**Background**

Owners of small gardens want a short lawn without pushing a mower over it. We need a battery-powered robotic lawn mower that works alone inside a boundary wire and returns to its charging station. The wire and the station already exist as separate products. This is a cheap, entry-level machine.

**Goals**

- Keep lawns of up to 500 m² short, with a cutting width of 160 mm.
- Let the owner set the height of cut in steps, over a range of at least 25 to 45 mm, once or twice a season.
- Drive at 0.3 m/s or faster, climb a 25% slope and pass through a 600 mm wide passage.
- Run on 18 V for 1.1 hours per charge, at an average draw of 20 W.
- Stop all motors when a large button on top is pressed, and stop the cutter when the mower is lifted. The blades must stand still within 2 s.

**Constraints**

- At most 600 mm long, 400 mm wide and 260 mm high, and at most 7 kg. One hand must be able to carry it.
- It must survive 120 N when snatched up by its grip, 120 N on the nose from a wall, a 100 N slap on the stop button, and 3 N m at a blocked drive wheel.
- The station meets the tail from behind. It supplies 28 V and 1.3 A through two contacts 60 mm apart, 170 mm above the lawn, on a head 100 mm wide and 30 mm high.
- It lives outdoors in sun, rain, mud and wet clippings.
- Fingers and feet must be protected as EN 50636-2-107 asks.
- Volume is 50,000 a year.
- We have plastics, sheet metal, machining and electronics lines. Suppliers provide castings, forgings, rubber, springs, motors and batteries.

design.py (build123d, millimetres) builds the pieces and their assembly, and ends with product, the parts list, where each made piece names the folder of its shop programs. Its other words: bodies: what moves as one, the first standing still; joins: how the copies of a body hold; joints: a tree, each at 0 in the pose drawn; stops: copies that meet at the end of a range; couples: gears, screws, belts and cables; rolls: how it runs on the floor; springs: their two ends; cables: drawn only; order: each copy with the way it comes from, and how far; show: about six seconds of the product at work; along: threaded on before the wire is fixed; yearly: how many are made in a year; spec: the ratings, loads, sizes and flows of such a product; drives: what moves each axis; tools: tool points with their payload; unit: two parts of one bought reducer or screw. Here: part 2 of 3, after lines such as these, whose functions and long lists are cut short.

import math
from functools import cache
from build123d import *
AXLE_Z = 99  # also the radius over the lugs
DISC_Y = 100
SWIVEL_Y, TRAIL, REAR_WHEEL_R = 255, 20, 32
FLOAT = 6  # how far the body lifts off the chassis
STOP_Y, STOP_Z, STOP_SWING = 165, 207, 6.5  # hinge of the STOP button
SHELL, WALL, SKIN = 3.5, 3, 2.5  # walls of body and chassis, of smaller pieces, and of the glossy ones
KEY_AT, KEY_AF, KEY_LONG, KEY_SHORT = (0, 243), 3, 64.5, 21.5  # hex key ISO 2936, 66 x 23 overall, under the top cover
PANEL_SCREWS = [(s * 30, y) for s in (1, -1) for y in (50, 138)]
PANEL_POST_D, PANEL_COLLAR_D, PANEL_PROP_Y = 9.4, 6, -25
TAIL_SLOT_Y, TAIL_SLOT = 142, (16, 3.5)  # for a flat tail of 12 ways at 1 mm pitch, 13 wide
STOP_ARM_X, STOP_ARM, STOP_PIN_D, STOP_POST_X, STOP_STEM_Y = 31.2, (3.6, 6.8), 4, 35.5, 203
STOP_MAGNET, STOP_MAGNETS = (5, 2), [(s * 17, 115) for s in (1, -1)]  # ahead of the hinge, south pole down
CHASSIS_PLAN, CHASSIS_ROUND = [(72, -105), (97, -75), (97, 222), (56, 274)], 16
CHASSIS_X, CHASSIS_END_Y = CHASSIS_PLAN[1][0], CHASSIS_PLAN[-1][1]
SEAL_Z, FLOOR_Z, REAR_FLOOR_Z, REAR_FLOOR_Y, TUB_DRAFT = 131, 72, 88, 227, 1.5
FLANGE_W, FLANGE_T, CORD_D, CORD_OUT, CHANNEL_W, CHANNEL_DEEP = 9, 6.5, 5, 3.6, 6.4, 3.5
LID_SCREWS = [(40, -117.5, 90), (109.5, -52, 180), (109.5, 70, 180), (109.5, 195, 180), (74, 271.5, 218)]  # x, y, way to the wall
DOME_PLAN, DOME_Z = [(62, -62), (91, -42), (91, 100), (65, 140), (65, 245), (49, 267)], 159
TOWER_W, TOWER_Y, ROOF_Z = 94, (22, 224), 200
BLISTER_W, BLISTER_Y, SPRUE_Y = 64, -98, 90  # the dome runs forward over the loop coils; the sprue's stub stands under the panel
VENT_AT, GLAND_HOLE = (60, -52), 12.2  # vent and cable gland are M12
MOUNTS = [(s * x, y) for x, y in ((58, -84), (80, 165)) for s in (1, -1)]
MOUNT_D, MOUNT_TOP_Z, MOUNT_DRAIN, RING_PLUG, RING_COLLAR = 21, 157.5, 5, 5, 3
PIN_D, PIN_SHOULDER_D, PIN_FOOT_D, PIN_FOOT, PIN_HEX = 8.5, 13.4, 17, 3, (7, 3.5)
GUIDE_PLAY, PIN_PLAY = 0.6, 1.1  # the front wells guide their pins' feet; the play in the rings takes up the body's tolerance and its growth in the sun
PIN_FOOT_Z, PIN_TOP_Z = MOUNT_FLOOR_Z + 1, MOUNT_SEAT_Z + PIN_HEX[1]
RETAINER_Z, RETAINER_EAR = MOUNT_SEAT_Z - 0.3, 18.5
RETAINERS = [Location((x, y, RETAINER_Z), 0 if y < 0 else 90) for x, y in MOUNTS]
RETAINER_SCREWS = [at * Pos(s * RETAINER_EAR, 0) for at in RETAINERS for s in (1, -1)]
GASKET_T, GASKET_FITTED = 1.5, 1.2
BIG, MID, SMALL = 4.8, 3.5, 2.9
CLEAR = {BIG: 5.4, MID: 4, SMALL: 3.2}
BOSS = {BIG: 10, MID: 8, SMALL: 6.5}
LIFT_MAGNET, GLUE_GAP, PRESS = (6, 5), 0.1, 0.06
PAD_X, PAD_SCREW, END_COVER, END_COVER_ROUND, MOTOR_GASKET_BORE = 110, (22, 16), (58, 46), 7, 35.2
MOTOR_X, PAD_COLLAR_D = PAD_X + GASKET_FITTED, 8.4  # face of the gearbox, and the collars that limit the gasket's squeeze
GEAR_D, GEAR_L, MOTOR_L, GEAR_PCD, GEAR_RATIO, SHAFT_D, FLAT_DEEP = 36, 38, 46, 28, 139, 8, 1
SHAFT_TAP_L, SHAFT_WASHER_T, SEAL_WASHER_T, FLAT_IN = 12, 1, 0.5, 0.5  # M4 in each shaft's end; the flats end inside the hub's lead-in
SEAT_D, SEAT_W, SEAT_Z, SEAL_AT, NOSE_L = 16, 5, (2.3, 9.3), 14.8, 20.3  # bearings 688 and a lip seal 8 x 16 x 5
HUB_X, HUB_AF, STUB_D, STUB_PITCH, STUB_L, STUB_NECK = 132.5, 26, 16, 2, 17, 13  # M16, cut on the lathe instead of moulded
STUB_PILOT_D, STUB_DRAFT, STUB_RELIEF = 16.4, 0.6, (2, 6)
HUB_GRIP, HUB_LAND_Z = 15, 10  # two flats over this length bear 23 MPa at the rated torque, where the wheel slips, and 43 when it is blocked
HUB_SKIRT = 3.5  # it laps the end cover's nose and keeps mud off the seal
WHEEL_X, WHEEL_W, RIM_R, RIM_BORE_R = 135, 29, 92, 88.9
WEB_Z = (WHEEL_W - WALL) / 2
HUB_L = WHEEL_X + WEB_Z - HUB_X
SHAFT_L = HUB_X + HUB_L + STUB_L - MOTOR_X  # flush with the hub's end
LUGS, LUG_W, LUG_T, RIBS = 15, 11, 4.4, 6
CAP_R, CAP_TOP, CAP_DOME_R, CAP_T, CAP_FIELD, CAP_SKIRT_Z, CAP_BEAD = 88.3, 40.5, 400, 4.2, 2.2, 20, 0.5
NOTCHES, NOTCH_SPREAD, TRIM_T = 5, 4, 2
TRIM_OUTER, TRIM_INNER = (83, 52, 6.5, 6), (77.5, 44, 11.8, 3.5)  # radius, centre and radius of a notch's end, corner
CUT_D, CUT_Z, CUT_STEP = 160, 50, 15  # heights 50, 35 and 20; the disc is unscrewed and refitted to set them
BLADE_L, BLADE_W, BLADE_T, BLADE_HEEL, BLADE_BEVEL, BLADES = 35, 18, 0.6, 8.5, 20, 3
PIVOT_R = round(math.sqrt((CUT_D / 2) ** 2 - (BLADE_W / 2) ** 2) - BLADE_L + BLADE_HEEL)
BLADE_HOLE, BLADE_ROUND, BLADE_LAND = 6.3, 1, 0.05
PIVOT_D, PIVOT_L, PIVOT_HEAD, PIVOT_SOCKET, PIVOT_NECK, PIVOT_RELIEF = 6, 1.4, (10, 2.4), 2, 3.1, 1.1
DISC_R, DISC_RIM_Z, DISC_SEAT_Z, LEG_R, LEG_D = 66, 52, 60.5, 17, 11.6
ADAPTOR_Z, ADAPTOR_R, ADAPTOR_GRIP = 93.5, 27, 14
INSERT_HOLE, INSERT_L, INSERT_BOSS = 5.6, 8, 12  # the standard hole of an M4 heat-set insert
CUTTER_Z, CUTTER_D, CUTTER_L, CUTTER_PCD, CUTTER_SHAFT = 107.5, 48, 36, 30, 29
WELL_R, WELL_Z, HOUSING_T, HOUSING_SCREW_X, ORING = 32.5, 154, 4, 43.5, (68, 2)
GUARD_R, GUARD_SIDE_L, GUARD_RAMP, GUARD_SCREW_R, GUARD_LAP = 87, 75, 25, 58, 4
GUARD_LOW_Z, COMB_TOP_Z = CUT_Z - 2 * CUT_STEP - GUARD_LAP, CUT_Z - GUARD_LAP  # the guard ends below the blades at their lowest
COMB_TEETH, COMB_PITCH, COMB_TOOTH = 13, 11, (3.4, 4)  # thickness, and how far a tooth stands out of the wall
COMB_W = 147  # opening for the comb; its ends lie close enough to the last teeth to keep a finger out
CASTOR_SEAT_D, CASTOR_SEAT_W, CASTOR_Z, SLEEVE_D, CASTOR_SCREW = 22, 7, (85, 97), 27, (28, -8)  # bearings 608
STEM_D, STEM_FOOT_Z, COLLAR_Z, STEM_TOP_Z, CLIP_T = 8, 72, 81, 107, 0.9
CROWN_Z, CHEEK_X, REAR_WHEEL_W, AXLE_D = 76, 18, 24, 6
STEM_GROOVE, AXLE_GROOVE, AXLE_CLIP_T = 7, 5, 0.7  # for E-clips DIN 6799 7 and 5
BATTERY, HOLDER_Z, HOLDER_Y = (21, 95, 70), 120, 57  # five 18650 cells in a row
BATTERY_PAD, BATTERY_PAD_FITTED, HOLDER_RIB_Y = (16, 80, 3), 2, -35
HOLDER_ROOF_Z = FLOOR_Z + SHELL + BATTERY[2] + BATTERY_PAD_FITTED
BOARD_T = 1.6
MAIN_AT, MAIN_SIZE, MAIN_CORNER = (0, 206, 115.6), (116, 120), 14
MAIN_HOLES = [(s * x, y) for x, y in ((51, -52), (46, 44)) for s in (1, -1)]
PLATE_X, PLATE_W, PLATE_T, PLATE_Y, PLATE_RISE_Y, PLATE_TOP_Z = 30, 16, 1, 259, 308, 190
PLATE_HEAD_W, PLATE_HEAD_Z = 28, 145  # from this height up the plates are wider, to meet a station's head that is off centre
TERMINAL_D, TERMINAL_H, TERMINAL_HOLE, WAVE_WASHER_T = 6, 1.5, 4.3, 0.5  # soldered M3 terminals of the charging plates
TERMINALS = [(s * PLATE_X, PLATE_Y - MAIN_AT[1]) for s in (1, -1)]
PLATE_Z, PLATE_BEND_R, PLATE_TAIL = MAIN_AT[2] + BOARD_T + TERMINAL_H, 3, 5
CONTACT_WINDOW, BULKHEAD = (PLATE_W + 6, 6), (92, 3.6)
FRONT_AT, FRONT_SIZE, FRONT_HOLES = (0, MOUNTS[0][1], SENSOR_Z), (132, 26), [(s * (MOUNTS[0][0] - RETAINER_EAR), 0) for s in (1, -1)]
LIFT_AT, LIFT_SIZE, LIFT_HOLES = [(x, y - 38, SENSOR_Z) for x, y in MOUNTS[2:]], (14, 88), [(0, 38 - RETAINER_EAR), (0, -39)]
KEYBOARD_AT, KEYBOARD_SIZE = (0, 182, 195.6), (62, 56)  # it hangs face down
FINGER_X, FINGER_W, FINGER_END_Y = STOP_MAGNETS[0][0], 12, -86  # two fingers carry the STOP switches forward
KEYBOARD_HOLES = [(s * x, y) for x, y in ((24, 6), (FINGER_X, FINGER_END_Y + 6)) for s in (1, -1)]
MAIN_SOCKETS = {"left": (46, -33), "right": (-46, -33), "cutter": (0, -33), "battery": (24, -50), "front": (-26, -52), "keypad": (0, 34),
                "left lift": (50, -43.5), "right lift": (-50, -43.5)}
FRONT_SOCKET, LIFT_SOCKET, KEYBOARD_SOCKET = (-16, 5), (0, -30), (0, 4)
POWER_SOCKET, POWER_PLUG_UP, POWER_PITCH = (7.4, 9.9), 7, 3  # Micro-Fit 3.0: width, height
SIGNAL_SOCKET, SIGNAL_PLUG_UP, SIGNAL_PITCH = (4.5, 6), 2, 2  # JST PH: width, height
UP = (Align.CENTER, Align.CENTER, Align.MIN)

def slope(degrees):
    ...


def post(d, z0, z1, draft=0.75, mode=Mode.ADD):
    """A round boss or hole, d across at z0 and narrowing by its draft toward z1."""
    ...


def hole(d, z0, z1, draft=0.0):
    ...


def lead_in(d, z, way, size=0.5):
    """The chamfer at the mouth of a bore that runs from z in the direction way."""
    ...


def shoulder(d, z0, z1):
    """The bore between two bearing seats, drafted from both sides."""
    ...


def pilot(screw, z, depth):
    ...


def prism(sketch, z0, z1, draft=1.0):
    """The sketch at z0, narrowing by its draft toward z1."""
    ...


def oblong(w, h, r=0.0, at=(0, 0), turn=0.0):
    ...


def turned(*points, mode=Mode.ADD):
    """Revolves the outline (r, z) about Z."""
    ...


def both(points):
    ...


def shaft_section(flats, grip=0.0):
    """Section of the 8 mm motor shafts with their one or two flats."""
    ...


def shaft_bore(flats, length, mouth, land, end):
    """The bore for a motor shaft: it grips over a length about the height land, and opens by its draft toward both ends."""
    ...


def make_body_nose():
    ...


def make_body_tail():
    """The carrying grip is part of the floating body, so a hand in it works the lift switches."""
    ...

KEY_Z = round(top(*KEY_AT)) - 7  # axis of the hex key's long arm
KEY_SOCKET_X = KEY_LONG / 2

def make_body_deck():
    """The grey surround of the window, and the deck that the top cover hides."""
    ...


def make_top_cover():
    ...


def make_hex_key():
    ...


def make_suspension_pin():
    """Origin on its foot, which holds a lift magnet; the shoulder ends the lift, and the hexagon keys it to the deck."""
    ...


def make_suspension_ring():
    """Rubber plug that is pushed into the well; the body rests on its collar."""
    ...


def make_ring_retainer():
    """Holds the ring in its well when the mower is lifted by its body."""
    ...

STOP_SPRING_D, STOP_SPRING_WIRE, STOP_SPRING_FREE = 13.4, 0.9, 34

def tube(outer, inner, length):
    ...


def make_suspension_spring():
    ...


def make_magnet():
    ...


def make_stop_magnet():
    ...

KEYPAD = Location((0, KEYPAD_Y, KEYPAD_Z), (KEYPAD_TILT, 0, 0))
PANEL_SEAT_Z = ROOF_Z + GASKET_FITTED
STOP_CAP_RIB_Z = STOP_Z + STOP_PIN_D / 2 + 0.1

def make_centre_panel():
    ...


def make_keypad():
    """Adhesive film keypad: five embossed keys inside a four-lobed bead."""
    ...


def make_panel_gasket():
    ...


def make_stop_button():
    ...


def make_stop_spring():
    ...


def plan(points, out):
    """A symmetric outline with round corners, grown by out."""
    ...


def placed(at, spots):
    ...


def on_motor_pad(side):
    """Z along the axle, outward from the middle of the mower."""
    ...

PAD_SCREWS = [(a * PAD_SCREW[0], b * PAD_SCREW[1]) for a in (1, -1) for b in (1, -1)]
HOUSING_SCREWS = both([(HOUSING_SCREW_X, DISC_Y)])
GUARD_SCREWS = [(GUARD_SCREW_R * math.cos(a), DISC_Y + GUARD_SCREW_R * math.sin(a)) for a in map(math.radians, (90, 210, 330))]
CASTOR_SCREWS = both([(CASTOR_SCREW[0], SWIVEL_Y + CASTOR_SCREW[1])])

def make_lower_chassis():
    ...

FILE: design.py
@cache
def suspension_well(guides):
    """It stands on the lid between the bosses of its retainer; two slots drain it."""
    guide_d, guide_z = PIN_FOOT_D + 2 * GUIDE_PLAY, PIN_FOOT_Z + PIN_FOOT + FLOAT + 1
    with BuildPart() as well:
        post(MOUNT_D + 2 * SKIN + 0.4, SEAL_Z + 1, MOUNT_TOP_Z, 0.6)
        add(prism(oblong(2 * RETAINER_EAR, 4), SEAL_Z + 1, MOUNT_TOP_Z - 1))
        with GridLocations(2 * RETAINER_EAR, 1, 2, 1):
            post(BOSS[MID] + 0.8, SEAL_Z + 1, RETAINER_Z)
            pilot(MID, RETAINER_Z, -11.5)
        hole(MOUNT_D + 0.1, MOUNT_TOP_Z, guide_z if guides else SEAL_Z, 0.5)
        if guides:
            hole(guide_d + 0.1, guide_z, SEAL_Z, 0.5)
            lead_in(guide_d, guide_z, -1, 1)
        lead_in(MOUNT_D + 0.1, MOUNT_TOP_Z, -1)
        add(prism(oblong(MOUNT_DRAIN, 2 * MOUNT_D), MOUNT_TOP_Z, SEAL_Z), mode=Mode.SUBTRACT)
    return well.part


def make_upper_chassis():
    tower, blister, length = dict(at=(0, sum(TOWER_Y) / 2)), dict(at=(0, BLISTER_Y / 2)), -BLISTER_Y
    bulkhead_y, dome_end = PLATE_RISE_Y - PLATE_T / 2 - 0.3 - BULKHEAD[1] / 2, DOME_PLAN[-1][1] - SHELL
    with BuildPart() as lid:
        with BuildSketch(Plane.XY.offset(SEAL_Z)):
            add(plan(CHASSIS_PLAN, FLANGE_W))
            with Locations(*both(LID_SCREWS)):
                Circle(BOSS[BIG] / 2 + 1)
        extrude(amount=SHELL)
        add(prism(plan(CHASSIS_PLAN, -SHELL - 0.25), SEAL_Z, SEAL_Z - 3, 5))  # lip that locates it in the tub
        add(prism(plan(CHASSIS_PLAN, -SHELL - 2.4), SEAL_Z - 3, SEAL_Z, 2), mode=Mode.SUBTRACT)
        add(prism(plan(DOME_PLAN, 0), SEAL_Z + 1, DOME_Z, 3))
        add(prism(oblong(BLISTER_W, length, 8, **blister), SEAL_Z + 1, DOME_Z, 3))
        add(prism(oblong(TOWER_W, TOWER_Y[1] - TOWER_Y[0], 22, **tower), DOME_Z - 1, ROOF_Z, 2))
        add(prism(oblong(*BULKHEAD, 1, (0, bulkhead_y)), SEAL_Z, PLATE_TOP_Z, 0.6))  # it backs the charging plates against the station's push
        with Locations(*both([(PLATE_X, (dome_end + bulkhead_y) / 2)])):
            add(prism(oblong(WALL, bulkhead_y - dome_end), SEAL_Z, DOME_Z - 1, 0.6))
        add(prism(plan(DOME_PLAN, 0.05 - SHELL), SEAL_Z, DOME_Z - SHELL, 3), mode=Mode.SUBTRACT)
        add(prism(oblong(BLISTER_W - 2 * SHELL, length - 2 * SHELL, 8 - SHELL, **blister), SEAL_Z, DOME_Z - SHELL, 3), mode=Mode.SUBTRACT)
        add(prism(oblong(TOWER_W - 2 * SHELL, TOWER_Y[1] - TOWER_Y[0] - 2 * SHELL, 22 - SHELL, **tower), DOME_Z - SHELL - 1, ROOF_Z - WALL, 2), mode=Mode.SUBTRACT)
        add([at * Pos(0, 0, -RETAINER_Z) * suspension_well(at.position.Y < 0) for at in RETAINERS])
        with Locations(*RETAINER_SCREWS):  # cored from below, with room for the head of a board's screw
            hole(4.6, SEAL_Z - RETAINER_Z, -14, 1)
            hole(7, SEAL_Z - RETAINER_Z, SEAL_Z + 1.6 - RETAINER_Z, 5)
        with Locations((0, SPRUE_Y)):
            post(6, ROOF_Z - 1, STOP_CAP_RIB_Z, 2)
        with Locations(*both(LID_SCREWS)):
            hole(CLEAR[BIG], SEAL_Z, SEAL_Z + SHELL)
        with Locations(*PANEL_SCREWS):  # collars limit the squeeze of the panel's gasket
            post(PANEL_COLLAR_D, ROOF_Z - 1, PANEL_SEAT_Z, 0)
            hole(CLEAR[MID], ROOF_Z - WALL, PANEL_SEAT_Z)
        add(prism(oblong(*TAIL_SLOT, 1, (0, TAIL_SLOT_Y)), ROOF_Z - WALL, ROOF_Z), mode=Mode.SUBTRACT)
        with Locations(*placed(KEYBOARD_AT, KEYBOARD_HOLES)):
            post(BOSS[SMALL], ROOF_Z - 1, ROOF_Z + 6)
            post(BOSS[SMALL], ROOF_Z - 1, KEYBOARD_AT[2])
            pilot(SMALL, KEYBOARD_AT[2], 9)
        pins = oblong(8 * SIGNAL_PITCH + 4, 6, 1, *placed(KEYBOARD_AT, [KEYBOARD_SOCKET]))  # pocket over the tails of the board's socket
        add(prism(pins, ROOF_Z - WALL, ROOF_Z - WALL + 1.2, 10), mode=Mode.SUBTRACT)
        with Locations((0, STOP_STEM_Y)), PolarLocations(STOP_SPRING_D / 2 + 1.5, 4, 45):  # lugs seat the STOP spring, and let water and grit run off
            post(2.4, ROOF_Z - 1, ROOF_Z + 2, 2)
        for s in (1, -1):  # forks for the STOP button's trunnions
            add(prism(oblong(3.6, 9.5, 0, (s * STOP_POST_X, STOP_Y)), ROOF_Z - 1, STOP_CAP_RIB_Z))
            with BuildSketch(Plane.YZ.offset(s * STOP_POST_X)):
                with Locations((STOP_Y, STOP_Z + 3)):
                    SlotCenterToCenter(6, STOP_PIN_D + 0.3, rotation=90)
            extrude(amount=3, both=True, mode=Mode.SUBTRACT)
    return lid.part


def make_sealing_strip():
    path = plan(CHASSIS_PLAN, CORD_OUT).wire()
    with BuildPart() as strip:
        with BuildSketch(Plane(path @ 0, z_dir=path % 0)):
            Circle(CORD_D / 2)
        sweep(path=path)
    return strip.part


def make_vent_filter():
    """M12 x 1.5; origin on the panel, over its sealing ring."""
    with BuildPart() as vent:
        post(12, 0, 10, 0)
        post(15, -1, 0, 0)
        add(prism(hexagon(16), -4, -1, 0))
        post(14, -4, -6, 10)
        hole(7, -3, 10)
    return vent.part


# ================================================================ wheel drive: Z runs outward from the gearbox's face
def make_wheel_motor_stator():
    end = -GEAR_L - MOTOR_L
    with BuildPart() as stator:
        turned((0, end), (GEAR_D / 2 - 1, end), (GEAR_D / 2, end + 1), (GEAR_D / 2, -GEAR_L), (2.05, -GEAR_L), (2.05, -GEAR_L - 5), (15.5, -GEAR_L - 5),
               (15.5, -GEAR_L - 9), (8.5, -GEAR_L - 9), (8.5, end + 12), (15.5, end + 12), (15.5, end + 7), (2.05, end + 7), (2.05, end + 2), (0, end + 2))
    return stator.part


def make_wheel_motor_rotor():
    end = -GEAR_L - MOTOR_L
    with BuildPart() as rotor:
        post(4, end + 2.1, -GEAR_L + 1, 0)
        post(16, end + 12, -GEAR_L - 9, 0)  # magnets
        post(6, -GEAR_L + 0.1, -GEAR_L + 8, 0)  # first sun wheel
    return rotor.part


GEAR_SCREWS = [(GEAR_PCD / 2 * math.cos(a), GEAR_PCD / 2 * math.sin(a)) for a in map(math.radians, (45, 135, 225, 315))]


def make_gearbox_housing():
    with BuildPart() as housing:
        turned((15, -GEAR_L), (GEAR_D / 2, -GEAR_L), (GEAR_D / 2, -0.5), (GEAR_D / 2 - 0.5, 0), (SEAT_D / 2 - 0.05, 0), (SEAT_D / 2 - 0.05, 2),
               (SHAFT_D / 2 + 0.05, 2), (SHAFT_D / 2 + 0.05, -10), (15, -10))
        with Locations(*GEAR_SCREWS):
            hole(3, -7, 0)
    return housing.part


def make_gearbox_output():
    """Output shaft on the three planet carriers, whose gears are not drawn."""
    with BuildPart() as output:
        flat = HUB_X - MOTOR_X + FLAT_IN
        post(SHAFT_D - 0.02, -11, flat, 0)
        add(prism(shaft_section(2, 0.02), flat, SHAFT_L, 0))
        hole(4, SHAFT_L - SHAFT_TAP_L, SHAFT_L)
        post(12, -GEAR_L + 8.5, -11, 0)
        for k in range(3):
            post(28, -10.1 - 8.2 * k, -13 - 8.2 * k, 0)
    return output.part


def end_cover_outline(holes):
    with BuildSketch() as shape:
        RectangleRounded(*END_COVER, END_COVER_ROUND)
        with Locations(*PAD_SCREWS):
            Circle(holes / 2, mode=Mode.SUBTRACT)
    return shape.sketch


def make_motor_gasket():
    with BuildPart() as gasket:
        with BuildSketch():
            add(end_cover_outline(PAD_COLLAR_D + 0.2))
            Circle(MOTOR_GASKET_BORE / 2, mode=Mode.SUBTRACT)
        extrude(amount=GASKET_T)
    return gasket.part


def make_motor_end_cover():
    with BuildPart() as cover:
        extrude(end_cover_outline(CLEAR[BIG]), amount=WALL)
        post(SEAT_D + 4.8, WALL, NOSE_L, 0.6)
        with BuildSketch(Plane.XZ, mode=Mode.PRIVATE) as gusset:
            Polygon((-21, WALL), (21, WALL), (10, 15), (-10, 15), align=None)
        for turn in (0, 90):
            add(Rot(0, 0, turn) * (extrude(gusset.sketch, amount=2, both=True, mode=Mode.PRIVATE) & prism(oblong(50, 2.2), WALL, 16)))
        shoulder(SEAT_D - 2.4, SEAT_Z[0] + SEAT_W, SEAT_Z[1])
        hole(SEAT_D - 0.02, 0, SEAT_Z[0] + SEAT_W)
        hole(SEAT_D - 0.02, SEAT_Z[1], SEAT_Z[1] + SEAT_W)
        hole(SEAT_D + 0.1, NOSE_L, SEAT_Z[1] + SEAT_W, 0.55)  # for the seal's rubber case
        lead_in(SEAT_D, 0, 1)
        lead_in(SEAT_D + 0.1, NOSE_L, -1, 0.4)
        with Locations(*GEAR_SCREWS):
            hole(3.4, 0, WALL)
    return cover.part


def make_drive_bearing_inner():
    return tube(10.6, SHAFT_D, SEAT_W)


def make_drive_bearing_outer():
    return tube(SEAT_D, 10.7, SEAT_W)


def make_shaft_seal():
    """The open side with the lip is at z = 0, and is fitted toward the wet; the rubber case is 0.2 over the bore, and the lip 0.5 under the shaft."""
    r, big = SHAFT_D / 2, SEAT_D / 2 + 0.1
    with BuildPart() as seal:
        turned((big - 0.3, SEAT_W), (r + 1.1, SEAT_W), (r + 1, 3.6), (r - 0.25, 1.4), (r + 1.1, 0.3), (r + 1.8, 0.6), (r + 1.6, 3.6), (big - 1.1, 3.6), (big - 1.1, 0),
               (big - 0.3, 0), (big, 0.5), (big, SEAT_W - 0.5))
    return seal.part


def hexagon(across):
    with BuildSketch() as shape:
        RegularPolygon(across / 2, 6, major_radius=False)
    return shape.sketch


def make_wheel_hub():
    """A hexagon that drives the wheel, and the M16 stub for its nut."""
    with BuildPart() as hub:
        add(prism(hexagon(HUB_AF), 0, HUB_L, 0.75))
        chamfer(hub.edges().group_by(Axis.Z)[-1], 0.6)
        post(HUB_AF - 0.3, 0, -HUB_SKIRT)
        hole(SEAT_D + 5.8, -HUB_SKIRT, HUB_L - WALL, 0.75)
        post(SHAFT_D + 6, HUB_L - 1, 0)
        r, neck, (low, high), end = STUB_D / 2, STUB_NECK / 2, [HUB_L + z for z in STUB_RELIEF], HUB_L + STUB_L
        post(STUB_PILOT_D, HUB_L, low, STUB_DRAFT)  # centres the wheel
        turned((0, low), (neck, low), (neck, high), (r, high), (r, end - r + neck), (neck, end), (0, end))
        add(shaft_bore(2, HUB_GRIP, 0, HUB_LAND_Z, HUB_L + STUB_L), mode=Mode.SUBTRACT)
    return hub.part


# ================================================================ drive wheel
def make_drive_wheel():
    mid, bead = WHEEL_W / 2, CAP_SKIRT_Z + 3
    with BuildPart() as wheel:
        turned((STUB_D / 2 + 0.35, WEB_Z), (RIM_BORE_R - 0.3, WEB_Z), (RIM_BORE_R, 0), (RIM_R - 0.5, 0), (RIM_R, mid), (RIM_R - 0.5, WHEEL_W - 0.8),
               (RIM_R - 1.3, WHEEL_W), (RIM_BORE_R + 0.2, WHEEL_W), (RIM_BORE_R - 0.45, bead + 1.5), (RIM_BORE_R - 0.45, bead + 0.5), (RIM_BORE_R, bead),
               (RIM_BORE_R, CAP_SKIRT_Z), (RIM_BORE_R - 0.9, CAP_SKIRT_Z), (RIM_BORE_R - 1, WEB_Z + WALL), (STUB_D / 2 + 0.35, WEB_Z + WALL))
        with PolarLocations(RIM_BORE_R - 19, 2 * RIBS):  # ribs on the inner side, tied by a ring
            add(prism(oblong(41, 2.2), WEB_Z + 1, 3))
        post(102, WEB_Z + 1, 2, 1)
        hole(97.4, 2, WEB_Z, 1)
        with PolarLocations(32, RIBS, 30):
            add(prism(oblong(36, 2.2), WEB_Z + 1, 3))
        add(prism(hexagon(HUB_AF + 5.6), WEB_Z + 1, 1))
        add(prism(hexagon(HUB_AF + 0.2), 1, WEB_Z, 0.75), mode=Mode.SUBTRACT)
        hole(STUB_PILOT_D + 0.3, WEB_Z, WEB_Z + WALL)
        with BuildSketch(mode=Mode.PRIVATE) as lug:
            Polygon((RIM_R - 2, -LUG_T / 2 - 0.6), (AXLE_Z, -LUG_T / 2 + 0.6), (AXLE_Z, LUG_T / 2 - 0.6), (RIM_R - 2, LUG_T / 2 + 0.6), align=None)
        for way, first in ((1, -90), (-1, -90 + 180 / LUGS)):  # two staggered rows of lugs
            with PolarLocations(0, LUGS, first):
                add(prism(lug.sketch, mid, mid + way * LUG_W))
    return wheel.part


def dome(drop):
    """All that lies under the cap's dome, lowered by drop."""
    with BuildPart() as solid:
        with BuildSketch(Plane.XZ):
            with Locations((0, CAP_TOP - drop - CAP_DOME_R)):
                Circle(CAP_DOME_R)
            Rectangle(CAP_R + 5, 50, align=Align.MIN, mode=Mode.INTERSECT)
        revolve(axis=Axis.Z)
    return solid.part


def flower(shape, grow=0.0):
    """The five-notched outline of the trim, grown outward."""
    r, end, half, corner = shape
    with BuildSketch() as notch:
        reach = half - grow
        with BuildLine():
            mouth = (r + 5 - end) * slope(NOTCH_SPREAD)
            a = Vector(end, 0) + Vector(0, reach).rotate(Axis.Z, NOTCH_SPREAD)
            b = a + Vector(r + 5 - end, mouth)
            Polyline(a, b, (b.X, -b.Y), (a.X, -a.Y))
            ThreePointArc((a.X, -a.Y), (end - reach, 0), a)
        make_face()
    with BuildSketch() as outline:
        Circle(r + grow)
        with PolarLocations(0, NOTCHES, 90):
            add(notch.sketch, mode=Mode.SUBTRACT)
        fillet([v for v in outline.vertices() if math.hypot(v.X, v.Y) > r + grow - 0.1 and abs(v.Y) > 0.1], max(corner + grow, 2.6))
    return outline.sketch


def trim_band(play):
    with BuildSketch() as band:
        add(flower(TRIM_OUTER, play))
        add(flower(TRIM_INNER, -play), mode=Mode.SUBTRACT)
    return prism(band.sketch, 10, 50, 0)


def make_wheel_cap():
    z, r = CAP_SKIRT_Z, CAP_R
    with BuildPart() as cap:
        turned((0, z), (r - 0.4, z), (r + CAP_BEAD, z + 1.8), (r + CAP_BEAD, z + 2.8), (r, z + 3.3), (r - 0.15, WHEEL_W + 0.8), (r - 12, WHEEL_W + 12.8), (0, WHEEL_W + 12.8))
        add(dome(0), mode=Mode.INTERSECT)
        with BuildPart(mode=Mode.SUBTRACT) as field:  # sunk inside the trim, and rising to it in a round
            add(prism(flower(TRIM_INNER, -1.5), 10, 50, 0))
            add(dome(CAP_FIELD), mode=Mode.SUBTRACT)
            fillet(field.faces().filter_by(GeomType.SPHERE).edges(), CAP_FIELD + 0.2)
        add(trim_band(0.35) - dome(TRIM_T), mode=Mode.SUBTRACT)
        with BuildPart(mode=Mode.SUBTRACT):
            post(2 * r - 4.4, z, CAP_TOP, 1)
            add(dome(CAP_T), mode=Mode.INTERSECT)
    return cap.part


def make_cap_trim():
    with BuildPart() as trim:
        add(trim_band(0))
        add(dome(-0.2), mode=Mode.INTERSECT)
        add(dome(TRIM_T - 0.02), mode=Mode.SUBTRACT)
    return trim.part


# ================================================================ cutting module: origin on the disc's axis, on the lawn
CUTTER_SCREWS = [(CUTTER_PCD / 2 * math.cos(a), CUTTER_PCD / 2 * math.sin(a)) for a in map(math.radians, (90, 210, 330))]
CUTTER_SEAL_Z = CUTTER_Z - WALL - SEAT_W - 0.5
ORING_DEEP = 1.5


def make_cutting_motor_stator():
    """Origin on its face; the shaft points to -Z."""
    r, bore = CUTTER_D / 2, SHAFT_D / 2 + 0.05
    with BuildPart() as stator:
        turned((bore, -2), (SEAT_D / 2 - 0.05, -2), (SEAT_D / 2 - 0.05, 0), (r - 0.5, 0), (r, 0.5), (r, CUTTER_L - 2), (r - 2, CUTTER_L), (0, CUTTER_L), (0, CUTTER_L - 2),
               (bore, CUTTER_L - 2), (bore, CUTTER_L - 7), (r - 3, CUTTER_L - 7), (r - 3, CUTTER_L - 10), (11.5, CUTTER_L - 10), (11.5, 10), (r - 3, 10), (r - 3, 7.5), (bore, 7.5))
        with Locations(*CUTTER_SCREWS):
            hole(3, 0, 6.5)
    return stator.part


def make_cutting_motor_rotor():
    with BuildPart() as rotor:
        flat = ADAPTOR_Z + WALL - FLAT_IN - CUTTER_Z
        post(SHAFT_D, flat, CUTTER_L - 2.1, 0)
        post(22, 7.6, CUTTER_L - 7.1, 0)
        add(prism(shaft_section(1), -CUTTER_SHAFT, flat, 0))
        hole(4, -CUTTER_SHAFT, SHAFT_TAP_L - CUTTER_SHAFT)
    return rotor.part


def make_motor_housing():
    z, roof, groove = FLOOR_Z - HOUSING_T, CUTTER_Z - WALL, ORING[0] / 2
    r0, r1 = WELL_R - 0.2, WELL_R - 0.2 - (CUTTER_Z - FLOOR_Z) * slope(TUB_DRAFT)
    with BuildPart() as housing:
        with BuildSketch(Plane.XY.offset(z)):
            Circle(groove + 5)
            SlotCenterToCenter(2 * HOUSING_SCREW_X, 12)
        extrude(amount=HOUSING_T)
        turned((0, FLOOR_Z), (r0, FLOOR_Z), (r1, CUTTER_Z - 0.8), (r1 - 0.8, CUTTER_Z), (0, CUTTER_Z))
        hole(2 * (r0 - SKIN), z, roof, TUB_DRAFT)
        turned((groove, FLOOR_Z - ORING_DEEP), (groove + 2.7, FLOOR_Z - ORING_DEEP), (groove + 2.7, FLOOR_Z), (groove, FLOOR_Z), mode=Mode.SUBTRACT)
        turned((20.4, roof), (20.6, ADAPTOR_Z + 4.5), (22.6, ADAPTOR_Z + 4.5), (22.8, roof))  # labyrinth ring
        post(SEAT_D + 5, roof, CUTTER_SEAL_Z)
        hole(SEAT_D - 0.02, CUTTER_SEAL_Z, CUTTER_SEAL_Z + SEAT_W)
        lead_in(SEAT_D, CUTTER_SEAL_Z, 1, 0.4)
        hole(SEAT_D - 4, CUTTER_SEAL_Z, CUTTER_Z)
        hole(SEAT_D, CUTTER_Z, CUTTER_Z - 2.1)
        with Locations(*CUTTER_SCREWS):
            hole(3.4, roof, CUTTER_Z)
        with Locations(*both([(HOUSING_SCREW_X, 0)])):
            hole(CLEAR[BIG], z, FLOOR_Z)
    return housing.part


def make_housing_o_ring():
    with BuildPart() as ring:
        Torus((ORING[0] + ORING[1]) / 2, ORING[1] / 2)
    return ring.part


def make_shaft_adaptor():
    """Two legs with M4 inserts carry the disc; the rim is one half of the labyrinth."""
    z, foot = ADAPTOR_Z, CUTTER_Z - CUTTER_SHAFT
    with BuildPart() as adaptor:
        turned((0, z), (ADAPTOR_R, z), (ADAPTOR_R - 0.2, z + 9), (ADAPTOR_R - 2.3, z + 9), (ADAPTOR_R - 2.5, z + WALL), (0, z + WALL))
        post(SHAFT_D + 6, z, foot)
        with PolarLocations(LEG_R, 2):
            post(LEG_D + 0.7, z, DISC_SEAT_Z)
            hole(INSERT_HOLE, DISC_SEAT_Z, DISC_SEAT_Z + INSERT_L)
            hole(4.4, DISC_SEAT_Z + INSERT_L, DISC_SEAT_Z + INSERT_L + 1.5, 3)
            hole(7, z + WALL, DISC_SEAT_Z + INSERT_L + 4, 0.75)
        add(shaft_bore(1, ADAPTOR_GRIP, z + WALL, foot + ADAPTOR_GRIP / 2, foot), mode=Mode.SUBTRACT)
    return adaptor.part


PIVOT_Z = CUT_Z + PIVOT_L


def make_blade_disc():
    """Three pairs of seats, each a step higher than the last, set the cut to 50, 35 or 20 mm."""
    z, seat = DISC_RIM_Z, DISC_SEAT_Z
    with BuildPart() as disc:
        turned((0, seat - SKIN), (27, seat - SKIN), (42, z), (DISC_R, z), (DISC_R - 0.2, z + 5), (DISC_R - 2.2, z + 5), (DISC_R - 2.4, z + SKIN), (42.5, z + SKIN),
               (27.5, seat), (0, seat))
        for k in range(3):
            level = seat + k * CUT_STEP
            with PolarLocations(LEG_R, 2, 60 * k):
                post(LEG_D + 3.2 + k * 0.4, seat - 1, level + 1.5)
                hole(LEG_D + 0.2, level + 1.5, level, 4)
                hole(4.5, level - SKIN, level)
                if k:
                    hole(9 + k * 0.4, seat - SKIN, level - SKIN, 0.75)
        with PolarLocations(PIVOT_R, BLADES, 90):
            post(INSERT_BOSS, z + 1, PIVOT_Z + INSERT_L + 1.5)
            post(INSERT_BOSS - 0.4, z + 1, PIVOT_Z, 5)
            hole(INSERT_HOLE, PIVOT_Z, PIVOT_Z + INSERT_L + 1.5)
    return disc.part


def make_blade():
    """Origin in the pivot hole; both long edges cut."""
    with BuildPart() as blade:
        with BuildSketch():
            with Locations((BLADE_L / 2 - BLADE_HEEL, 0)):
                RectangleRounded(BLADE_L, BLADE_W, BLADE_ROUND)
            Circle(BLADE_HOLE / 2, mode=Mode.SUBTRACT)
        extrude(amount=BLADE_T)
        for s in (1, -1):
            with BuildSketch(Plane.YZ):
                Polygon(*[(s * BLADE_W / 2, BLADE_LAND), (s * BLADE_W / 2, BLADE_LAND + 1), (s * (BLADE_W / 2 - 1 / slope(BLADE_BEVEL)), BLADE_LAND + 1)][::s], align=None)
            extrude(amount=BLADE_L, both=True, mode=Mode.SUBTRACT)
    return blade.part


def make_blade_screw():
    """M4 shoulder screw, fitted with thread lock; origin on the shoulder that bears on the insert."""
    r, h, neck = PIVOT_HEAD[0] / 2, PIVOT_HEAD[1], PIVOT_NECK / 2
    with BuildPart() as screw:
        turned((0, -INSERT_L), (1.5, -INSERT_L), (2, 0.5 - INSERT_L), (2, -PIVOT_RELIEF), (neck, -PIVOT_RELIEF), (neck, 0), (PIVOT_D / 2, 0), (PIVOT_D / 2, PIVOT_L), (r, PIVOT_L),
               (r, PIVOT_L + h - 0.9), (r - 1.5, PIVOT_L + h), (0, PIVOT_L + h))
        add(prism(hexagon(KEY_AF + 0.05), PIVOT_L + h - PIVOT_SOCKET, PIVOT_L + h, 0), mode=Mode.SUBTRACT)
    return screw.part


def make_insert():
    with BuildPart() as insert:
        post(INSERT_HOLE + PRESS, -INSERT_L, 0, 0)  # without its knurls of 6.3, which melt into the boss
        hole(4, -INSERT_L, 0)
    return insert.part


def make_foot_guard():
    """A U that is open toward the front, where the grass comes in. Behind the disc its wall ends in a comb that passes grass and no finger."""
    def room(r, z0, z1):
        return prism(oblong(2 * r, 4 * r, r - 0.5, (0, -r)), z0, z1, 0.6)

    z, low, front, (tooth, proud) = FLOOR_Z, GUARD_LOW_Z, -GUARD_SIDE_L, COMB_TOOTH
    with BuildPart() as teeth:
        with GridLocations(COMB_PITCH, 1, COMB_TEETH, 1):
            add(prism(oblong(tooth, 2 * GUARD_R, 0, (0, GUARD_R)), z, low, 0.6))
        add(room(GUARD_R + proud, z, low), mode=Mode.INTERSECT)
    with BuildPart() as guard:
        add(room(GUARD_R, z, low))
        add(prism(oblong(COMB_W, 2 * GUARD_R, 0, (0, GUARD_R)), low, COMB_TOP_Z), mode=Mode.SUBTRACT)
        add(teeth.part)
        add(room(GUARD_R - 2.8, low, z - SKIN), mode=Mode.SUBTRACT)
        with BuildSketch(Plane.YZ):  # the sides start with a ramp
            Polygon((front, z), (-3 * GUARD_R, z), (-3 * GUARD_R, low), (front + GUARD_RAMP, low), (front + 1, low + GUARD_RAMP), align=None)
        extrude(amount=GUARD_R + 1, both=True, mode=Mode.SUBTRACT)
        hole(2 * HOUSING_SCREW_X + 14, z - SKIN, z)
        with Locations(*[(x, y - DISC_Y) for x, y in GUARD_SCREWS]):
            hole(CLEAR[BIG], z - SKIN, z)
    return guard.part


def make_cable_gland():
    """M12 x 1.5; origin on the panel, under its sealing ring."""
    with BuildPart() as gland:
        post(12, -10, 14, 0)
        post(15, 0, 1, 0)
        add(prism(hexagon(15), 1, 5, 0))
        add(prism(hexagon(15), 6, 13.5, 0))
        turned((0, 13.5), (7.2, 13.5), (7.2, 16), (6.3, 19.3), (4.7, 21), (0, 21))
        hole(5.4, -10, 21)
    return gland.part


def make_gland_nut():
    with BuildPart() as nut:
        add(prism(hexagon(18), 0, 4.5, 0))
        hole(12, 0, 4.5)
    return nut.part


# ================================================================ castor: origin on the swivel's axis, on the lawn
CLIP_Z = CASTOR_Z[1] + CASTOR_SEAT_W

AXLE_L = 2 * (CHEEK_X + WALL)
AXLE_CLIP_Z = -AXLE_L - 0.4


def make_castor_holder():
    z = REAR_FLOOR_Z
    with BuildPart() as holder:
        with BuildSketch(Plane.XY.offset(z - WALL)):
            Circle(SLEEVE_D / 2 + 4)
            for x, y in both([CASTOR_SCREW]):
                SlotCenterPoint((x / 2, y / 2), (x, y), 12)
        extrude(amount=WALL)
        post(SLEEVE_D + 0.2, z, CLIP_Z, 1)
        shoulder(CASTOR_SEAT_D - 2.8, CASTOR_Z[0] + CASTOR_SEAT_W, CASTOR_Z[1])
        for low in CASTOR_Z:
            hole(CASTOR_SEAT_D - 0.02, low, low + CASTOR_SEAT_W)
        lead_in(CASTOR_SEAT_D, CASTOR_Z[0], 1, 0.4)
        lead_in(CASTOR_SEAT_D, CLIP_Z, -1, 0.4)
        with Locations(*both([CASTOR_SCREW])):
            hole(CLEAR[BIG], z - WALL, z)
    return holder.part


def make_castor_bearing_inner():
    return tube(12.5, STEM_D, CASTOR_SEAT_W)


def make_castor_bearing_outer():
    return tube(CASTOR_SEAT_D, 12.6, CASTOR_SEAT_W)


def make_bearing_spacer():
    return tube(11, STEM_D + 0.1, CASTOR_Z[1] - CASTOR_Z[0] - CASTOR_SEAT_W)


def groove(d, z0, z1):
    turned((d / 2, z0), (d, z0), (d, z1), (d / 2, z1), mode=Mode.SUBTRACT)


def stem_profile():
    r, collar = STEM_D / 2 - 0.01, 5.8
    return [(0, STEM_FOOT_Z), (r - 0.5, STEM_FOOT_Z), (r, STEM_FOOT_Z + 0.8), (r, COLLAR_Z), (collar, COLLAR_Z), (collar, CASTOR_Z[0]), (r, CASTOR_Z[0]),
            (r, STEM_TOP_Z - 0.5), (r - 0.5, STEM_TOP_Z), (0, STEM_TOP_Z)]


def make_castor_stem():
    """Knurled below the collar."""
    with BuildPart() as stem:
        turned(*stem_profile())
        groove(STEM_GROOVE, CLIP_Z, CLIP_Z + CLIP_T + 0.05)
    return stem.part


def e_clip(bore, outside, t):
    with BuildPart() as clip:
        with BuildSketch():
            Circle(outside / 2)
            Circle(bore / 2, mode=Mode.SUBTRACT)
            Rectangle(outside, 0.85 * bore, align=(Align.MIN, Align.CENTER), mode=Mode.SUBTRACT)
        extrude(amount=t)
    return clip.part


def make_stem_clip():
    return e_clip(STEM_GROOVE, 14, CLIP_T)


def make_axle_clip():
    return e_clip(AXLE_GROOVE, 11, AXLE_CLIP_T)


def make_castor_fork():
    with BuildPart() as fork:
        with BuildSketch(Plane.YZ):
            with BuildLine():
                front, back = (TRAIL - 7, REAR_WHEEL_R - 3), (TRAIL + 8, REAR_WHEEL_R)
                Polyline(front, (-11, CROWN_Z - 12), (-11.3, CROWN_Z), (TRAIL + 9, CROWN_Z), back)
                ThreePointArc(back, (TRAIL + 1, REAR_WHEEL_R - 8), front)
            make_face()
        extrude(amount=CHEEK_X + 6, both=True)
        add(prism(oblong(AXLE_L + 1.1, 100), CROWN_Z, 20, 0.75), mode=Mode.INTERSECT)
        add(prism(oblong(2 * CHEEK_X + 0.4, 100), 20, CROWN_Z - WALL, 0.6), mode=Mode.SUBTRACT)
        post(STEM_D + 6.4, CROWN_Z, COLLAR_Z)
        post(STEM_D + 6.4, CROWN_Z, STEM_FOOT_Z - 1)
        hole(STEM_D - 0.06, STEM_FOOT_Z - 1, COLLAR_Z)
        lead_in(STEM_D - 0.06, COLLAR_Z, -1)
        with Locations((0, TRAIL, REAR_WHEEL_R)):
            Cylinder(AXLE_D / 2 + 0.05, 2 * AXLE_L, rotation=(0, 90, 0), mode=Mode.SUBTRACT)
    return fork.part


def make_rear_wheel():
    """About Z, with its middle at the origin."""
    r, w, hub, bore = REAR_WHEEL_R, REAR_WHEEL_W / 2, CHEEK_X - 0.4, AXLE_D / 2 + 0.1
    with BuildPart() as wheel:
        with BuildSketch(Plane.XZ):
            with BuildLine():
                Polyline((r - 1.6, w), (r - 3.5, w), (r - 3.8, 1.5), (6.3, 1.5), (6, hub), (bore + 0.6, hub), (bore + 0.17, hub - 0.5), (bore, 0), (r, 0))
                TangentArc((r, 0), (r - 1.6, w), tangent=(0, 1))
            make_face()
        revolve(axis=Axis.Z)
        with PolarLocations(r / 2 + 1, 6):
            add(prism(oblong(r - 8, 2), 1, w - 3))
        mirror(about=Plane.XY)
    return wheel.part


def axle_profile():
    r, end = AXLE_D / 2, AXLE_CLIP_Z - 3
    return [(0, end), (r - 0.5, end), (r, end + 0.5), (r, 0), (r + 2, 0), (r + 2, 1.5), (r + 1.5, 2), (0, 2)]


def make_rear_axle():
    """Origin under its head."""
    with BuildPart() as axle:
        turned(*axle_profile())
        groove(AXLE_GROOVE, AXLE_CLIP_Z - AXLE_CLIP_T - 0.05, AXLE_CLIP_Z)
    return axle.part


# ================================================================ battery, boards and connectors
def make_battery():
    """Five upright cells and their protection board in a shrink sleeve."""
    with BuildPart() as pack:
        Box(*BATTERY, align=UP)
        fillet(pack.edges().filter_by(Axis.Z), 9)
    return pack.part


def make_battery_pad():
    with BuildPart() as pad:
        Box(*BATTERY_PAD, align=UP)
    return pad.part


def make_battery_holder():
    w, length, roof = BATTERY[0] + 1.6, BATTERY[1] + 1.6, HOLDER_ROOF_Z
    with BuildPart() as holder:
        with BuildSketch(Plane.XY.offset(HOLDER_Z)):
            SlotCenterToCenter(2 * HOLDER_Y, 14, rotation=90)
        extrude(amount=WALL)
        add(prism(oblong(w + 4.4, length + 4.4, 8), HOLDER_Z, roof + SKIN))
        add(prism(oblong(w, length, 6), HOLDER_Z, roof), mode=Mode.SUBTRACT)
        with Locations((0, HOLDER_RIB_Y)):
            add(prism(oblong(BATTERY[0], 2), roof + 1, DOME_Z - SHELL - 0.3))
        with Locations((0, HOLDER_Y)):
            hole(CLEAR[BIG], HOLDER_Z, HOLDER_Z + WALL)
        with Locations((0, -HOLDER_Y)):
            hole(4.2, HOLDER_Z, HOLDER_Z + WALL)
    return holder.part


def board_outline(size, corner=0):
    w, h = size[0] / 2, size[1] / 2
    return [(w, -h), (w, h - corner), (w - corner, h), (corner - w, h), (-w, h - corner), (-w, -h)] if corner else [(w, -h), (w, h), (-w, h), (-w, -h)]


def keypad_board_outline():
    w, h, inner, outer = KEYBOARD_SIZE[0] / 2, KEYBOARD_SIZE[1] / 2, FINGER_X - FINGER_W / 2, FINGER_X + FINGER_W / 2
    half = [(inner - 1, -h), (inner, -h - 1), (inner, FINGER_END_Y), (outer, FINGER_END_Y), (outer, -h - 1), (outer + 1, -h), (w, -h), (w, h)]
    return half + [(-x, y) for x, y in half[::-1]]


def bare_board(outline, holes, terminals=()):
    with BuildPart() as board:
        with BuildSketch():
            Polygon(*outline, align=None)
            for spots, d in ((holes, CLEAR[SMALL]), (terminals, TERMINAL_HOLE)):
                for spot in spots:
                    with Locations(spot):
                        Circle(d / 2, mode=Mode.SUBTRACT)
        extrude(amount=BOARD_T)
    return board.part


def make_main_board():
    return bare_board(board_outline(MAIN_SIZE, MAIN_CORNER), MAIN_HOLES, TERMINALS)


def make_front_sensor_board():
    return bare_board(board_outline(FRONT_SIZE), FRONT_HOLES)


def make_rear_sensor_board():
    return bare_board(board_outline(LIFT_SIZE), LIFT_HOLES)


def make_keypad_board():
    return bare_board(keypad_board_outline(), KEYBOARD_HOLES)


def make_charging_plate():
    """Origin under the screw hole; it leaves the chassis and stands up as the floor of the tail's recess, where the station's contact meets it."""
    mid, rise = PLATE_T / 2, PLATE_RISE_Y - PLATE_Y
    with BuildPart() as plate:
        with BuildLine() as path:
            FilletPolyline((0, -PLATE_TAIL, mid), (0, rise, mid), (0, rise, PLATE_TOP_Z - PLATE_Z), radius=PLATE_BEND_R + mid)
        with BuildSketch(Plane.XZ.offset(PLATE_TAIL)):
            with Locations((0, mid)):
                Rectangle(PLATE_W, PLATE_T)
        sweep(path=path.line)
        with Locations((0, rise, PLATE_HEAD_Z - PLATE_Z)):
            Box(PLATE_HEAD_W, PLATE_T, PLATE_TOP_Z - PLATE_HEAD_Z, align=UP)
        hole(CLEAR[SMALL], 0, PLATE_T)
    return plate.part


def make_charging_terminal():
    """Origin on the board, which its spigot enters."""
    with BuildPart() as terminal:
        post(TERMINAL_D, 0, TERMINAL_H, 0)
        post(TERMINAL_HOLE - 0.1, -1.4, 0, 0)
        hole(3, -1.4, TERMINAL_H)
    return terminal.part


def make_contact_seal():
    """Origin on the outer face of the chassis wall; Z points in."""
    w, h = CONTACT_WINDOW
    with BuildPart() as seal:
        add(prism(oblong(w + 4, h + 4, 1.5), 0, -2, 0))
        add(prism(oblong(w + 1.1, h + 1), 0, 4.5, 1))
        Box(PLATE_W - 0.2, PLATE_T - 0.2, 20, mode=Mode.SUBTRACT)
    return seal.part


def socket(length, width, height):
    with BuildPart() as housing:
        Box(length, width, height, align=UP)
        with Locations((0, 0, 2)):
            Box(length - 1.4, width - 1.4, height, align=UP, mode=Mode.SUBTRACT)
        with Locations((0, -width / 2, 2)):  # keyway
            Box(3, 2, height, align=UP, mode=Mode.SUBTRACT)
    return housing.part


def plug(length, width, height, up):
    with BuildPart() as housing:
        with Locations((0, 0, 2)):
            Box(length - 1.38, width - 1.38, height - 2, align=UP)
            with Locations((0, 0.6 - width / 2)):  # key
                Box(2.6, 1.2, height - 2, align=UP)
        with Locations((0, 0, height)):
            Box(length, width, up, align=UP)
    return housing.part


def make_motor_socket():
    return socket(4 * POWER_PITCH + 3.7, *POWER_SOCKET)


def make_motor_plug():
    return plug(4 * POWER_PITCH + 3.7, *POWER_SOCKET, POWER_PLUG_UP)


def make_battery_socket():
    return socket(2 * POWER_PITCH + 3.7, *POWER_SOCKET)


def make_battery_plug():
    return plug(2 * POWER_PITCH + 3.7, *POWER_SOCKET, POWER_PLUG_UP)


def make_signal_socket():
    return socket(8 * SIGNAL_PITCH + 1.9, *SIGNAL_SOCKET)


def make_signal_plug():
    return plug(8 * SIGNAL_PITCH + 1.9, *SIGNAL_SOCKET, SIGNAL_PLUG_UP)


def make_lift_socket():
    return socket(4 * SIGNAL_PITCH + 1.9, *SIGNAL_SOCKET)


def make_lift_plug():
    return plug(4 * SIGNAL_PITCH + 1.9, *SIGNAL_SOCKET, SIGNAL_PLUG_UP)


# ================================================================ standard fasteners
def tapping_screw(d, length):
    head, high = 1.9 * d, 0.83 * d
    with BuildPart() as screw:
        turned((0, -length), (0.1 * d, -length), (d / 2, 0.8 * d - length), (d / 2, 0), (head / 2, 0), (head / 2, 0.58 * high), (head / 3, high), (0, high))
        add(prism(hexagon(0.7 * d), high / 2, high, 0), mode=Mode.SUBTRACT)
    return screw.part


def cap_screw(d, length, head, key):
    with BuildPart() as screw:
        turned((0, -length), (0.39 * d, -length), (d / 2, 0.12 * d - length), (d / 2, 0), (head / 2, 0), (head / 2, 0.9 * d), (head / 2 - 0.1 * d, d), (0, d))
        add(prism(hexagon(key), 0.45 * d, d, 0), mode=Mode.SUBTRACT)
    return screw.part


def make_chassis_screw():
    return tapping_screw(BIG, 16)


def make_panel_screw():
    return tapping_screw(MID, 13)


def make_board_screw():
    return tapping_screw(SMALL, 9.5)


def make_motor_screw():
    return cap_screw(3, 8, 5.5, 2.5)


def make_terminal_screw():
    return cap_screw(3, 6, 5.5, 2.5)


def make_wave_washer():
    return tube(7, 3.2, WAVE_WASHER_T)


def make_disc_screw():
    return cap_screw(4, 10, 7, KEY_AF)


def make_shaft_washer():
    return tube(12, 4.3, SHAFT_WASHER_T)


def make_sealing_washer():
    return tube(7, 3.2, SEAL_WASHER_T)


def make_wheel_washer():
    return tube(30, 17, 3)


def make_wheel_nut():
    with BuildPart() as nut:
        add(prism(hexagon(24), 0, 8, 0))
        turned((0, 0), (12, 0), (14, 1.6), (14, 6.4), (12, 8), (0, 8), mode=Mode.INTERSECT)
        hole(STUB_D, 0, 8)
    return nut.part


# ================================================================ assembly
FLIP = Rot(180, 0, 0)
SIDES = {"left": 1, "right": -1}
GEARBOX = [on_motor_pad(s) * Pos(0, 0, MOTOR_X) for s in SIDES.values()]
WHEEL = [on_motor_pad(s) * Pos(0, 0, WHEEL_X) for s in SIDES.values()]
DISC, SWIVEL = Pos(0, DISC_Y, 0), Pos(0, SWIVEL_Y, 0)
CUTTER = DISC * Pos(0, 0, CUTTER_Z)
SHAFT_ENDS = [*(at * Pos(0, 0, SHAFT_L) for at in GEARBOX), CUTTER * Pos(0, 0, -CUTTER_SHAFT) * FLIP]
MOTOR_SCREW_SEATS = [at * Pos(x, y, WALL) for at in GEARBOX for x, y in GEAR_SCREWS] + [CUTTER * Pos(x, y, -WALL) * FLIP for x, y in CUTTER_SCREWS]
PIVOTS = [DISC * Rot(0, 0, 90 + 360 / BLADES * k) * Pos(PIVOT_R, 0, 0) for k in range(BLADES)]
LEGS = [DISC * Pos(s * LEG_R, 0, DISC_SEAT_Z) for s in (1, -1)]
REAR_AXLE = SWIVEL * Location((0, TRAIL, REAR_WHEEL_R), (0, 90, 0))
MAIN, FRONT, KEYBOARD = Pos(MAIN_AT), Pos(FRONT_AT), Location(KEYBOARD_AT, (0, 180, 0))
SOCKET = {name: MAIN * Pos(*at, BOARD_T) for name, at in MAIN_SOCKETS.items()}
SOCKET |= {"sensors": FRONT * Pos(*FRONT_SOCKET, BOARD_T), "keys": KEYBOARD * Pos(*KEYBOARD_SOCKET, BOARD_T)}
SOCKET |= {f"{side} sensor": Pos(at) * Pos(*LIFT_SOCKET, BOARD_T) for side, at in zip(SIDES, LIFT_AT)}
LIFT_SOCKETS = [SOCKET[f"{side} {end}"] for end in ("lift", "sensor") for side in SIDES]
PLATES = [Pos(s * PLATE_X, PLATE_Y, PLATE_Z) for s in (1, -1)]
MOTOR_SOCKETS = [SOCKET[n] for n in ("left", "right", "cutter")]
SIGNAL_SOCKETS = [SOCKET[n] for n in ("front", "keypad", "sensors", "keys")]
CONTACT_Y = CHASSIS_END_Y - (SEAL_Z - PLATE_Z - PLATE_T / 2) * slope(TUB_DRAFT)

if __name__ == "__main__":
    pin, ring, spring, magnet = make_suspension_pin(), make_suspension_ring(), make_suspension_spring(), make_magnet()
    stator, rotor, gearbox, output = make_wheel_motor_stator(), make_wheel_motor_rotor(), make_gearbox_housing(), make_gearbox_output()
    gasket, end_cover, lip_seal, hub = make_motor_gasket(), make_motor_end_cover(), make_shaft_seal(), make_wheel_hub()
    drive_inner, drive_outer = make_drive_bearing_inner(), make_drive_bearing_outer()
    castor_inner, castor_outer = make_castor_bearing_inner(), make_castor_bearing_outer()
    wheel, cap, trim, washer, nut = make_drive_wheel(), make_wheel_cap(), make_cap_trim(), make_wheel_washer(), make_wheel_nut()
    blade, blade_screw, insert, disc_screw = make_blade(), make_blade_screw(), make_insert(), make_disc_screw()
    big, mid, small, motor_screw = make_chassis_screw(), make_panel_screw(), make_board_screw(), make_motor_screw()
    plate, contact_seal, gland_nut = make_charging_plate(), make_contact_seal(), make_gland_nut()
    motor_socket, motor_plug, signal_socket, signal_plug = make_motor_socket(), make_motor_plug(), make_signal_socket(), make_signal_plug()
    retainer, shaft_washer, sealing_washer = make_ring_retainer(), make_shaft_washer(), make_sealing_washer()
    stop_magnet, rear_board, lift_socket, lift_plug = make_stop_magnet(), make_rear_sensor_board(), make_lift_socket(), make_lift_plug()
    terminal, wave_washer, terminal_screw = make_charging_terminal(), make_wave_washer(), make_terminal_screw()
    here = Location()
    assembly = Compound(children=[
        here * make_lower_chassis(),  # Lower chassis-1
        here * make_upper_chassis(),  # Upper chassis-1
        Pos(0, 0, SEAL_Z - CHANNEL_DEEP + CORD_D / 2) * make_sealing_strip(),  # Sealing strip-1
        Pos(*VENT_AT, FLOOR_Z) * make_vent_filter(),  # Vent filter-1
        *[Pos(x, y, SEAL_Z + SHELL) * big for x, y in both(LID_SCREWS)],  # Chassis screw
        here * make_body_nose(),  # Body nose-1
        here * make_body_tail(),  # Body tail-1
        here * make_body_deck(),  # Body deck-1
        here * make_top_cover(),  # Top cover-1
        Pos(KEY_SOCKET_X, KEY_AT[1], KEY_Z) * make_hex_key(),  # Hex key-1
        *[Pos(x, y, PIN_FOOT_Z) * pin for x, y in MOUNTS],  # Suspension pin
        *[Pos(x, y, MOUNT_TOP_Z) * ring for x, y in MOUNTS],  # Suspension ring
        *[at * retainer for at in RETAINERS],  # Ring retainer
        *[at * Pos(0, 0, WALL) * mid for at in RETAINER_SCREWS],  # Retainer screw
        *[Pos(x, y, PIN_FOOT_Z + PIN_FOOT) * spring for x, y in MOUNTS],  # Suspension spring
        *[Pos(x, y, PIN_TOP_Z + WALL) * mid for x, y in MOUNTS],  # Body screw
        *[Pos(x, y, PIN_FOOT_Z) * magnet for x, y in MOUNTS],  # Magnet
        *[Pos(x, y, ROOF_Z) * stop_magnet for x, y in STOP_MAGNETS],  # Stop magnet
        here * make_centre_panel(),  # Centre panel-1
        KEYPAD * make_keypad(),  # Keypad-1
        Pos(0, 0, ROOF_Z - (GASKET_T - GASKET_FITTED) / 2) * make_panel_gasket(),  # Panel gasket-1
        *[Pos(x, y, ROOF_Z - WALL) * FLIP * mid for x, y in PANEL_SCREWS],  # Panel screw
        here * make_stop_button(),  # Stop button-1
        Pos(0, STOP_STEM_Y, ROOF_Z) * make_stop_spring(),  # Stop spring-1
        *[at * stator for at in GEARBOX],  # Wheel motor stator
        *[at * rotor for at in GEARBOX],  # Wheel motor rotor
        *[at * gearbox for at in GEARBOX],  # Gearbox housing
        *[at * output for at in GEARBOX],  # Gearbox output
        *[at * Pos(0, 0, -(GASKET_T + GASKET_FITTED) / 2) * gasket for at in GEARBOX],  # Motor gasket
        *[at * end_cover for at in GEARBOX],  # Motor end cover
        *[at * Pos(0, 0, z) * drive_inner for at in GEARBOX for z in SEAT_Z],  # Drive bearing inner
        *[at * Pos(0, 0, z) * drive_outer for at in GEARBOX for z in SEAT_Z],  # Drive bearing outer
        *[at * Pos(0, 0, SEAL_AT + SEAT_W) * FLIP * lip_seal for at in GEARBOX],  # Shaft seal
        DISC * Pos(0, 0, CUTTER_SEAL_Z) * lip_seal,  # Shaft seal-3
        *[at * sealing_washer for at in MOTOR_SCREW_SEATS],  # Sealing washer
        *[at * Pos(0, 0, SEAL_WASHER_T) * motor_screw for at in MOTOR_SCREW_SEATS],  # Motor screw
        *[at * shaft_washer for at in SHAFT_ENDS],  # Shaft washer
        *[at * Pos(0, 0, SHAFT_WASHER_T) * disc_screw for at in SHAFT_ENDS],  # Shaft screw
        *[at * Pos(x, y, WALL) * big for at in GEARBOX for x, y in PAD_SCREWS],  # End cover screw
        *[at * Pos(0, 0, HUB_X - MOTOR_X) * hub for at in GEARBOX],  # Wheel hub
        *[at * wheel for at in WHEEL],  # Drive wheel
        *[at * Pos(0, 0, WEB_Z + WALL) * washer for at in WHEEL],  # Wheel washer
        *[at * Pos(0, 0, WEB_Z + WALL + 3) * nut for at in WHEEL],  # Wheel nut
        *[at * cap for at in WHEEL],  # Wheel cap
        *[at * trim for at in WHEEL],  # Cap trim
        CUTTER * make_cutting_motor_stator(),  # Cutting motor stator-1
        CUTTER * make_cutting_motor_rotor(),  # Cutting motor rotor-1
        DISC * make_motor_housing(),  # Motor housing-1
        DISC * Pos(0, 0, FLOOR_Z - ORING_DEEP / 2) * make_housing_o_ring(),  # Housing O-ring-1
        *[Pos(x, y, FLOOR_Z - HOUSING_T) * FLIP * big for x, y in HOUSING_SCREWS],  # Housing screw
        DISC * Pos(0, 0, WELL_Z + WALL) * make_cable_gland(),  # Cable gland-1
        DISC * Pos(0, 0, WELL_Z) * FLIP * gland_nut,  # Gland nut-1
        Pos(*VENT_AT, FLOOR_Z + SHELL) * gland_nut,  # Gland nut-2
        DISC * make_shaft_adaptor(),  # Shaft adaptor-1
        DISC * make_blade_disc(),  # Blade disc-1
        *[at * Pos(0, 0, PIVOT_Z) * FLIP * insert for at in PIVOTS],  # Insert
        *[at * FLIP * insert for at in LEGS],  # Insert
        *[at * Pos(0, 0, -SKIN) * FLIP * disc_screw for at in LEGS],  # Disc screw
        *[at * Pos(0, 0, CUT_Z + 0.02) * blade for at in PIVOTS],  # Blade
        *[at * Pos(0, 0, PIVOT_Z) * FLIP * blade_screw for at in PIVOTS],  # Blade screw
        DISC * make_foot_guard(),  # Foot guard-1
        *[Pos(x, y, FLOOR_Z - SKIN) * FLIP * big for x, y in GUARD_SCREWS],  # Guard screw
        SWIVEL * make_castor_holder(),  # Castor holder-1
        *[SWIVEL * Pos(0, 0, z) * castor_inner for z in CASTOR_Z],  # Castor bearing inner
        *[SWIVEL * Pos(0, 0, z) * castor_outer for z in CASTOR_Z],  # Castor bearing outer
        SWIVEL * Pos(0, 0, CASTOR_Z[0] + CASTOR_SEAT_W) * make_bearing_spacer(),  # Bearing spacer-1
        *[Pos(x, y, REAR_FLOOR_Z - WALL) * FLIP * big for x, y in CASTOR_SCREWS],  # Castor screw
        SWIVEL * make_castor_stem(),  # Castor stem-1
        SWIVEL * Pos(0, 0, CLIP_Z + 0.02) * make_stem_clip(),  # Stem clip-1
        SWIVEL * make_castor_fork(),  # Castor fork-1
        REAR_AXLE * make_rear_wheel(),  # Rear wheel-1
        REAR_AXLE * Pos(0, 0, AXLE_L / 2 + 0.1) * make_rear_axle(),  # Rear axle-1
        REAR_AXLE * Pos(0, 0, -AXLE_L / 2 - 1.03) * make_axle_clip(),  # Axle clip-1
        Pos(0, 0, FLOOR_Z + SHELL) * make_battery(),  # Battery-1
        here * make_battery_holder(),  # Battery holder-1
        Pos(0, 0, HOLDER_ROOF_Z - BATTERY_PAD_FITTED) * make_battery_pad(),  # Battery pad-1
        Pos(0, HOLDER_Y, HOLDER_Z + WALL) * big,  # Holder screw-1
        MAIN * make_main_board(),  # Main board-1
        FRONT * make_front_sensor_board(),  # Front sensor board-1
        *[Pos(at) * rear_board for at in LIFT_AT],  # Rear sensor board
        KEYBOARD * make_keypad_board(),  # Keypad board-1
        *[MAIN * Pos(x, y, BOARD_T) * small for x, y in MAIN_HOLES],  # Board screw
        *[FRONT * Pos(x, y, BOARD_T) * small for x, y in FRONT_HOLES],  # Board screw
        *[Pos(at) * Pos(x, y, BOARD_T) * small for at in LIFT_AT for x, y in LIFT_HOLES],  # Board screw
        *[KEYBOARD * Pos(x, y, BOARD_T) * small for x, y in KEYBOARD_HOLES],  # Board screw
        *[at * plate for at in PLATES],  # Charging plate
        *[at * Pos(0, 0, -TERMINAL_H) * terminal for at in PLATES],  # Charging terminal
        *[at * Pos(0, 0, PLATE_T) * wave_washer for at in PLATES],  # Wave washer
        *[at * Pos(0, 0, PLATE_T + WAVE_WASHER_T) * terminal_screw for at in PLATES],  # Terminal screw
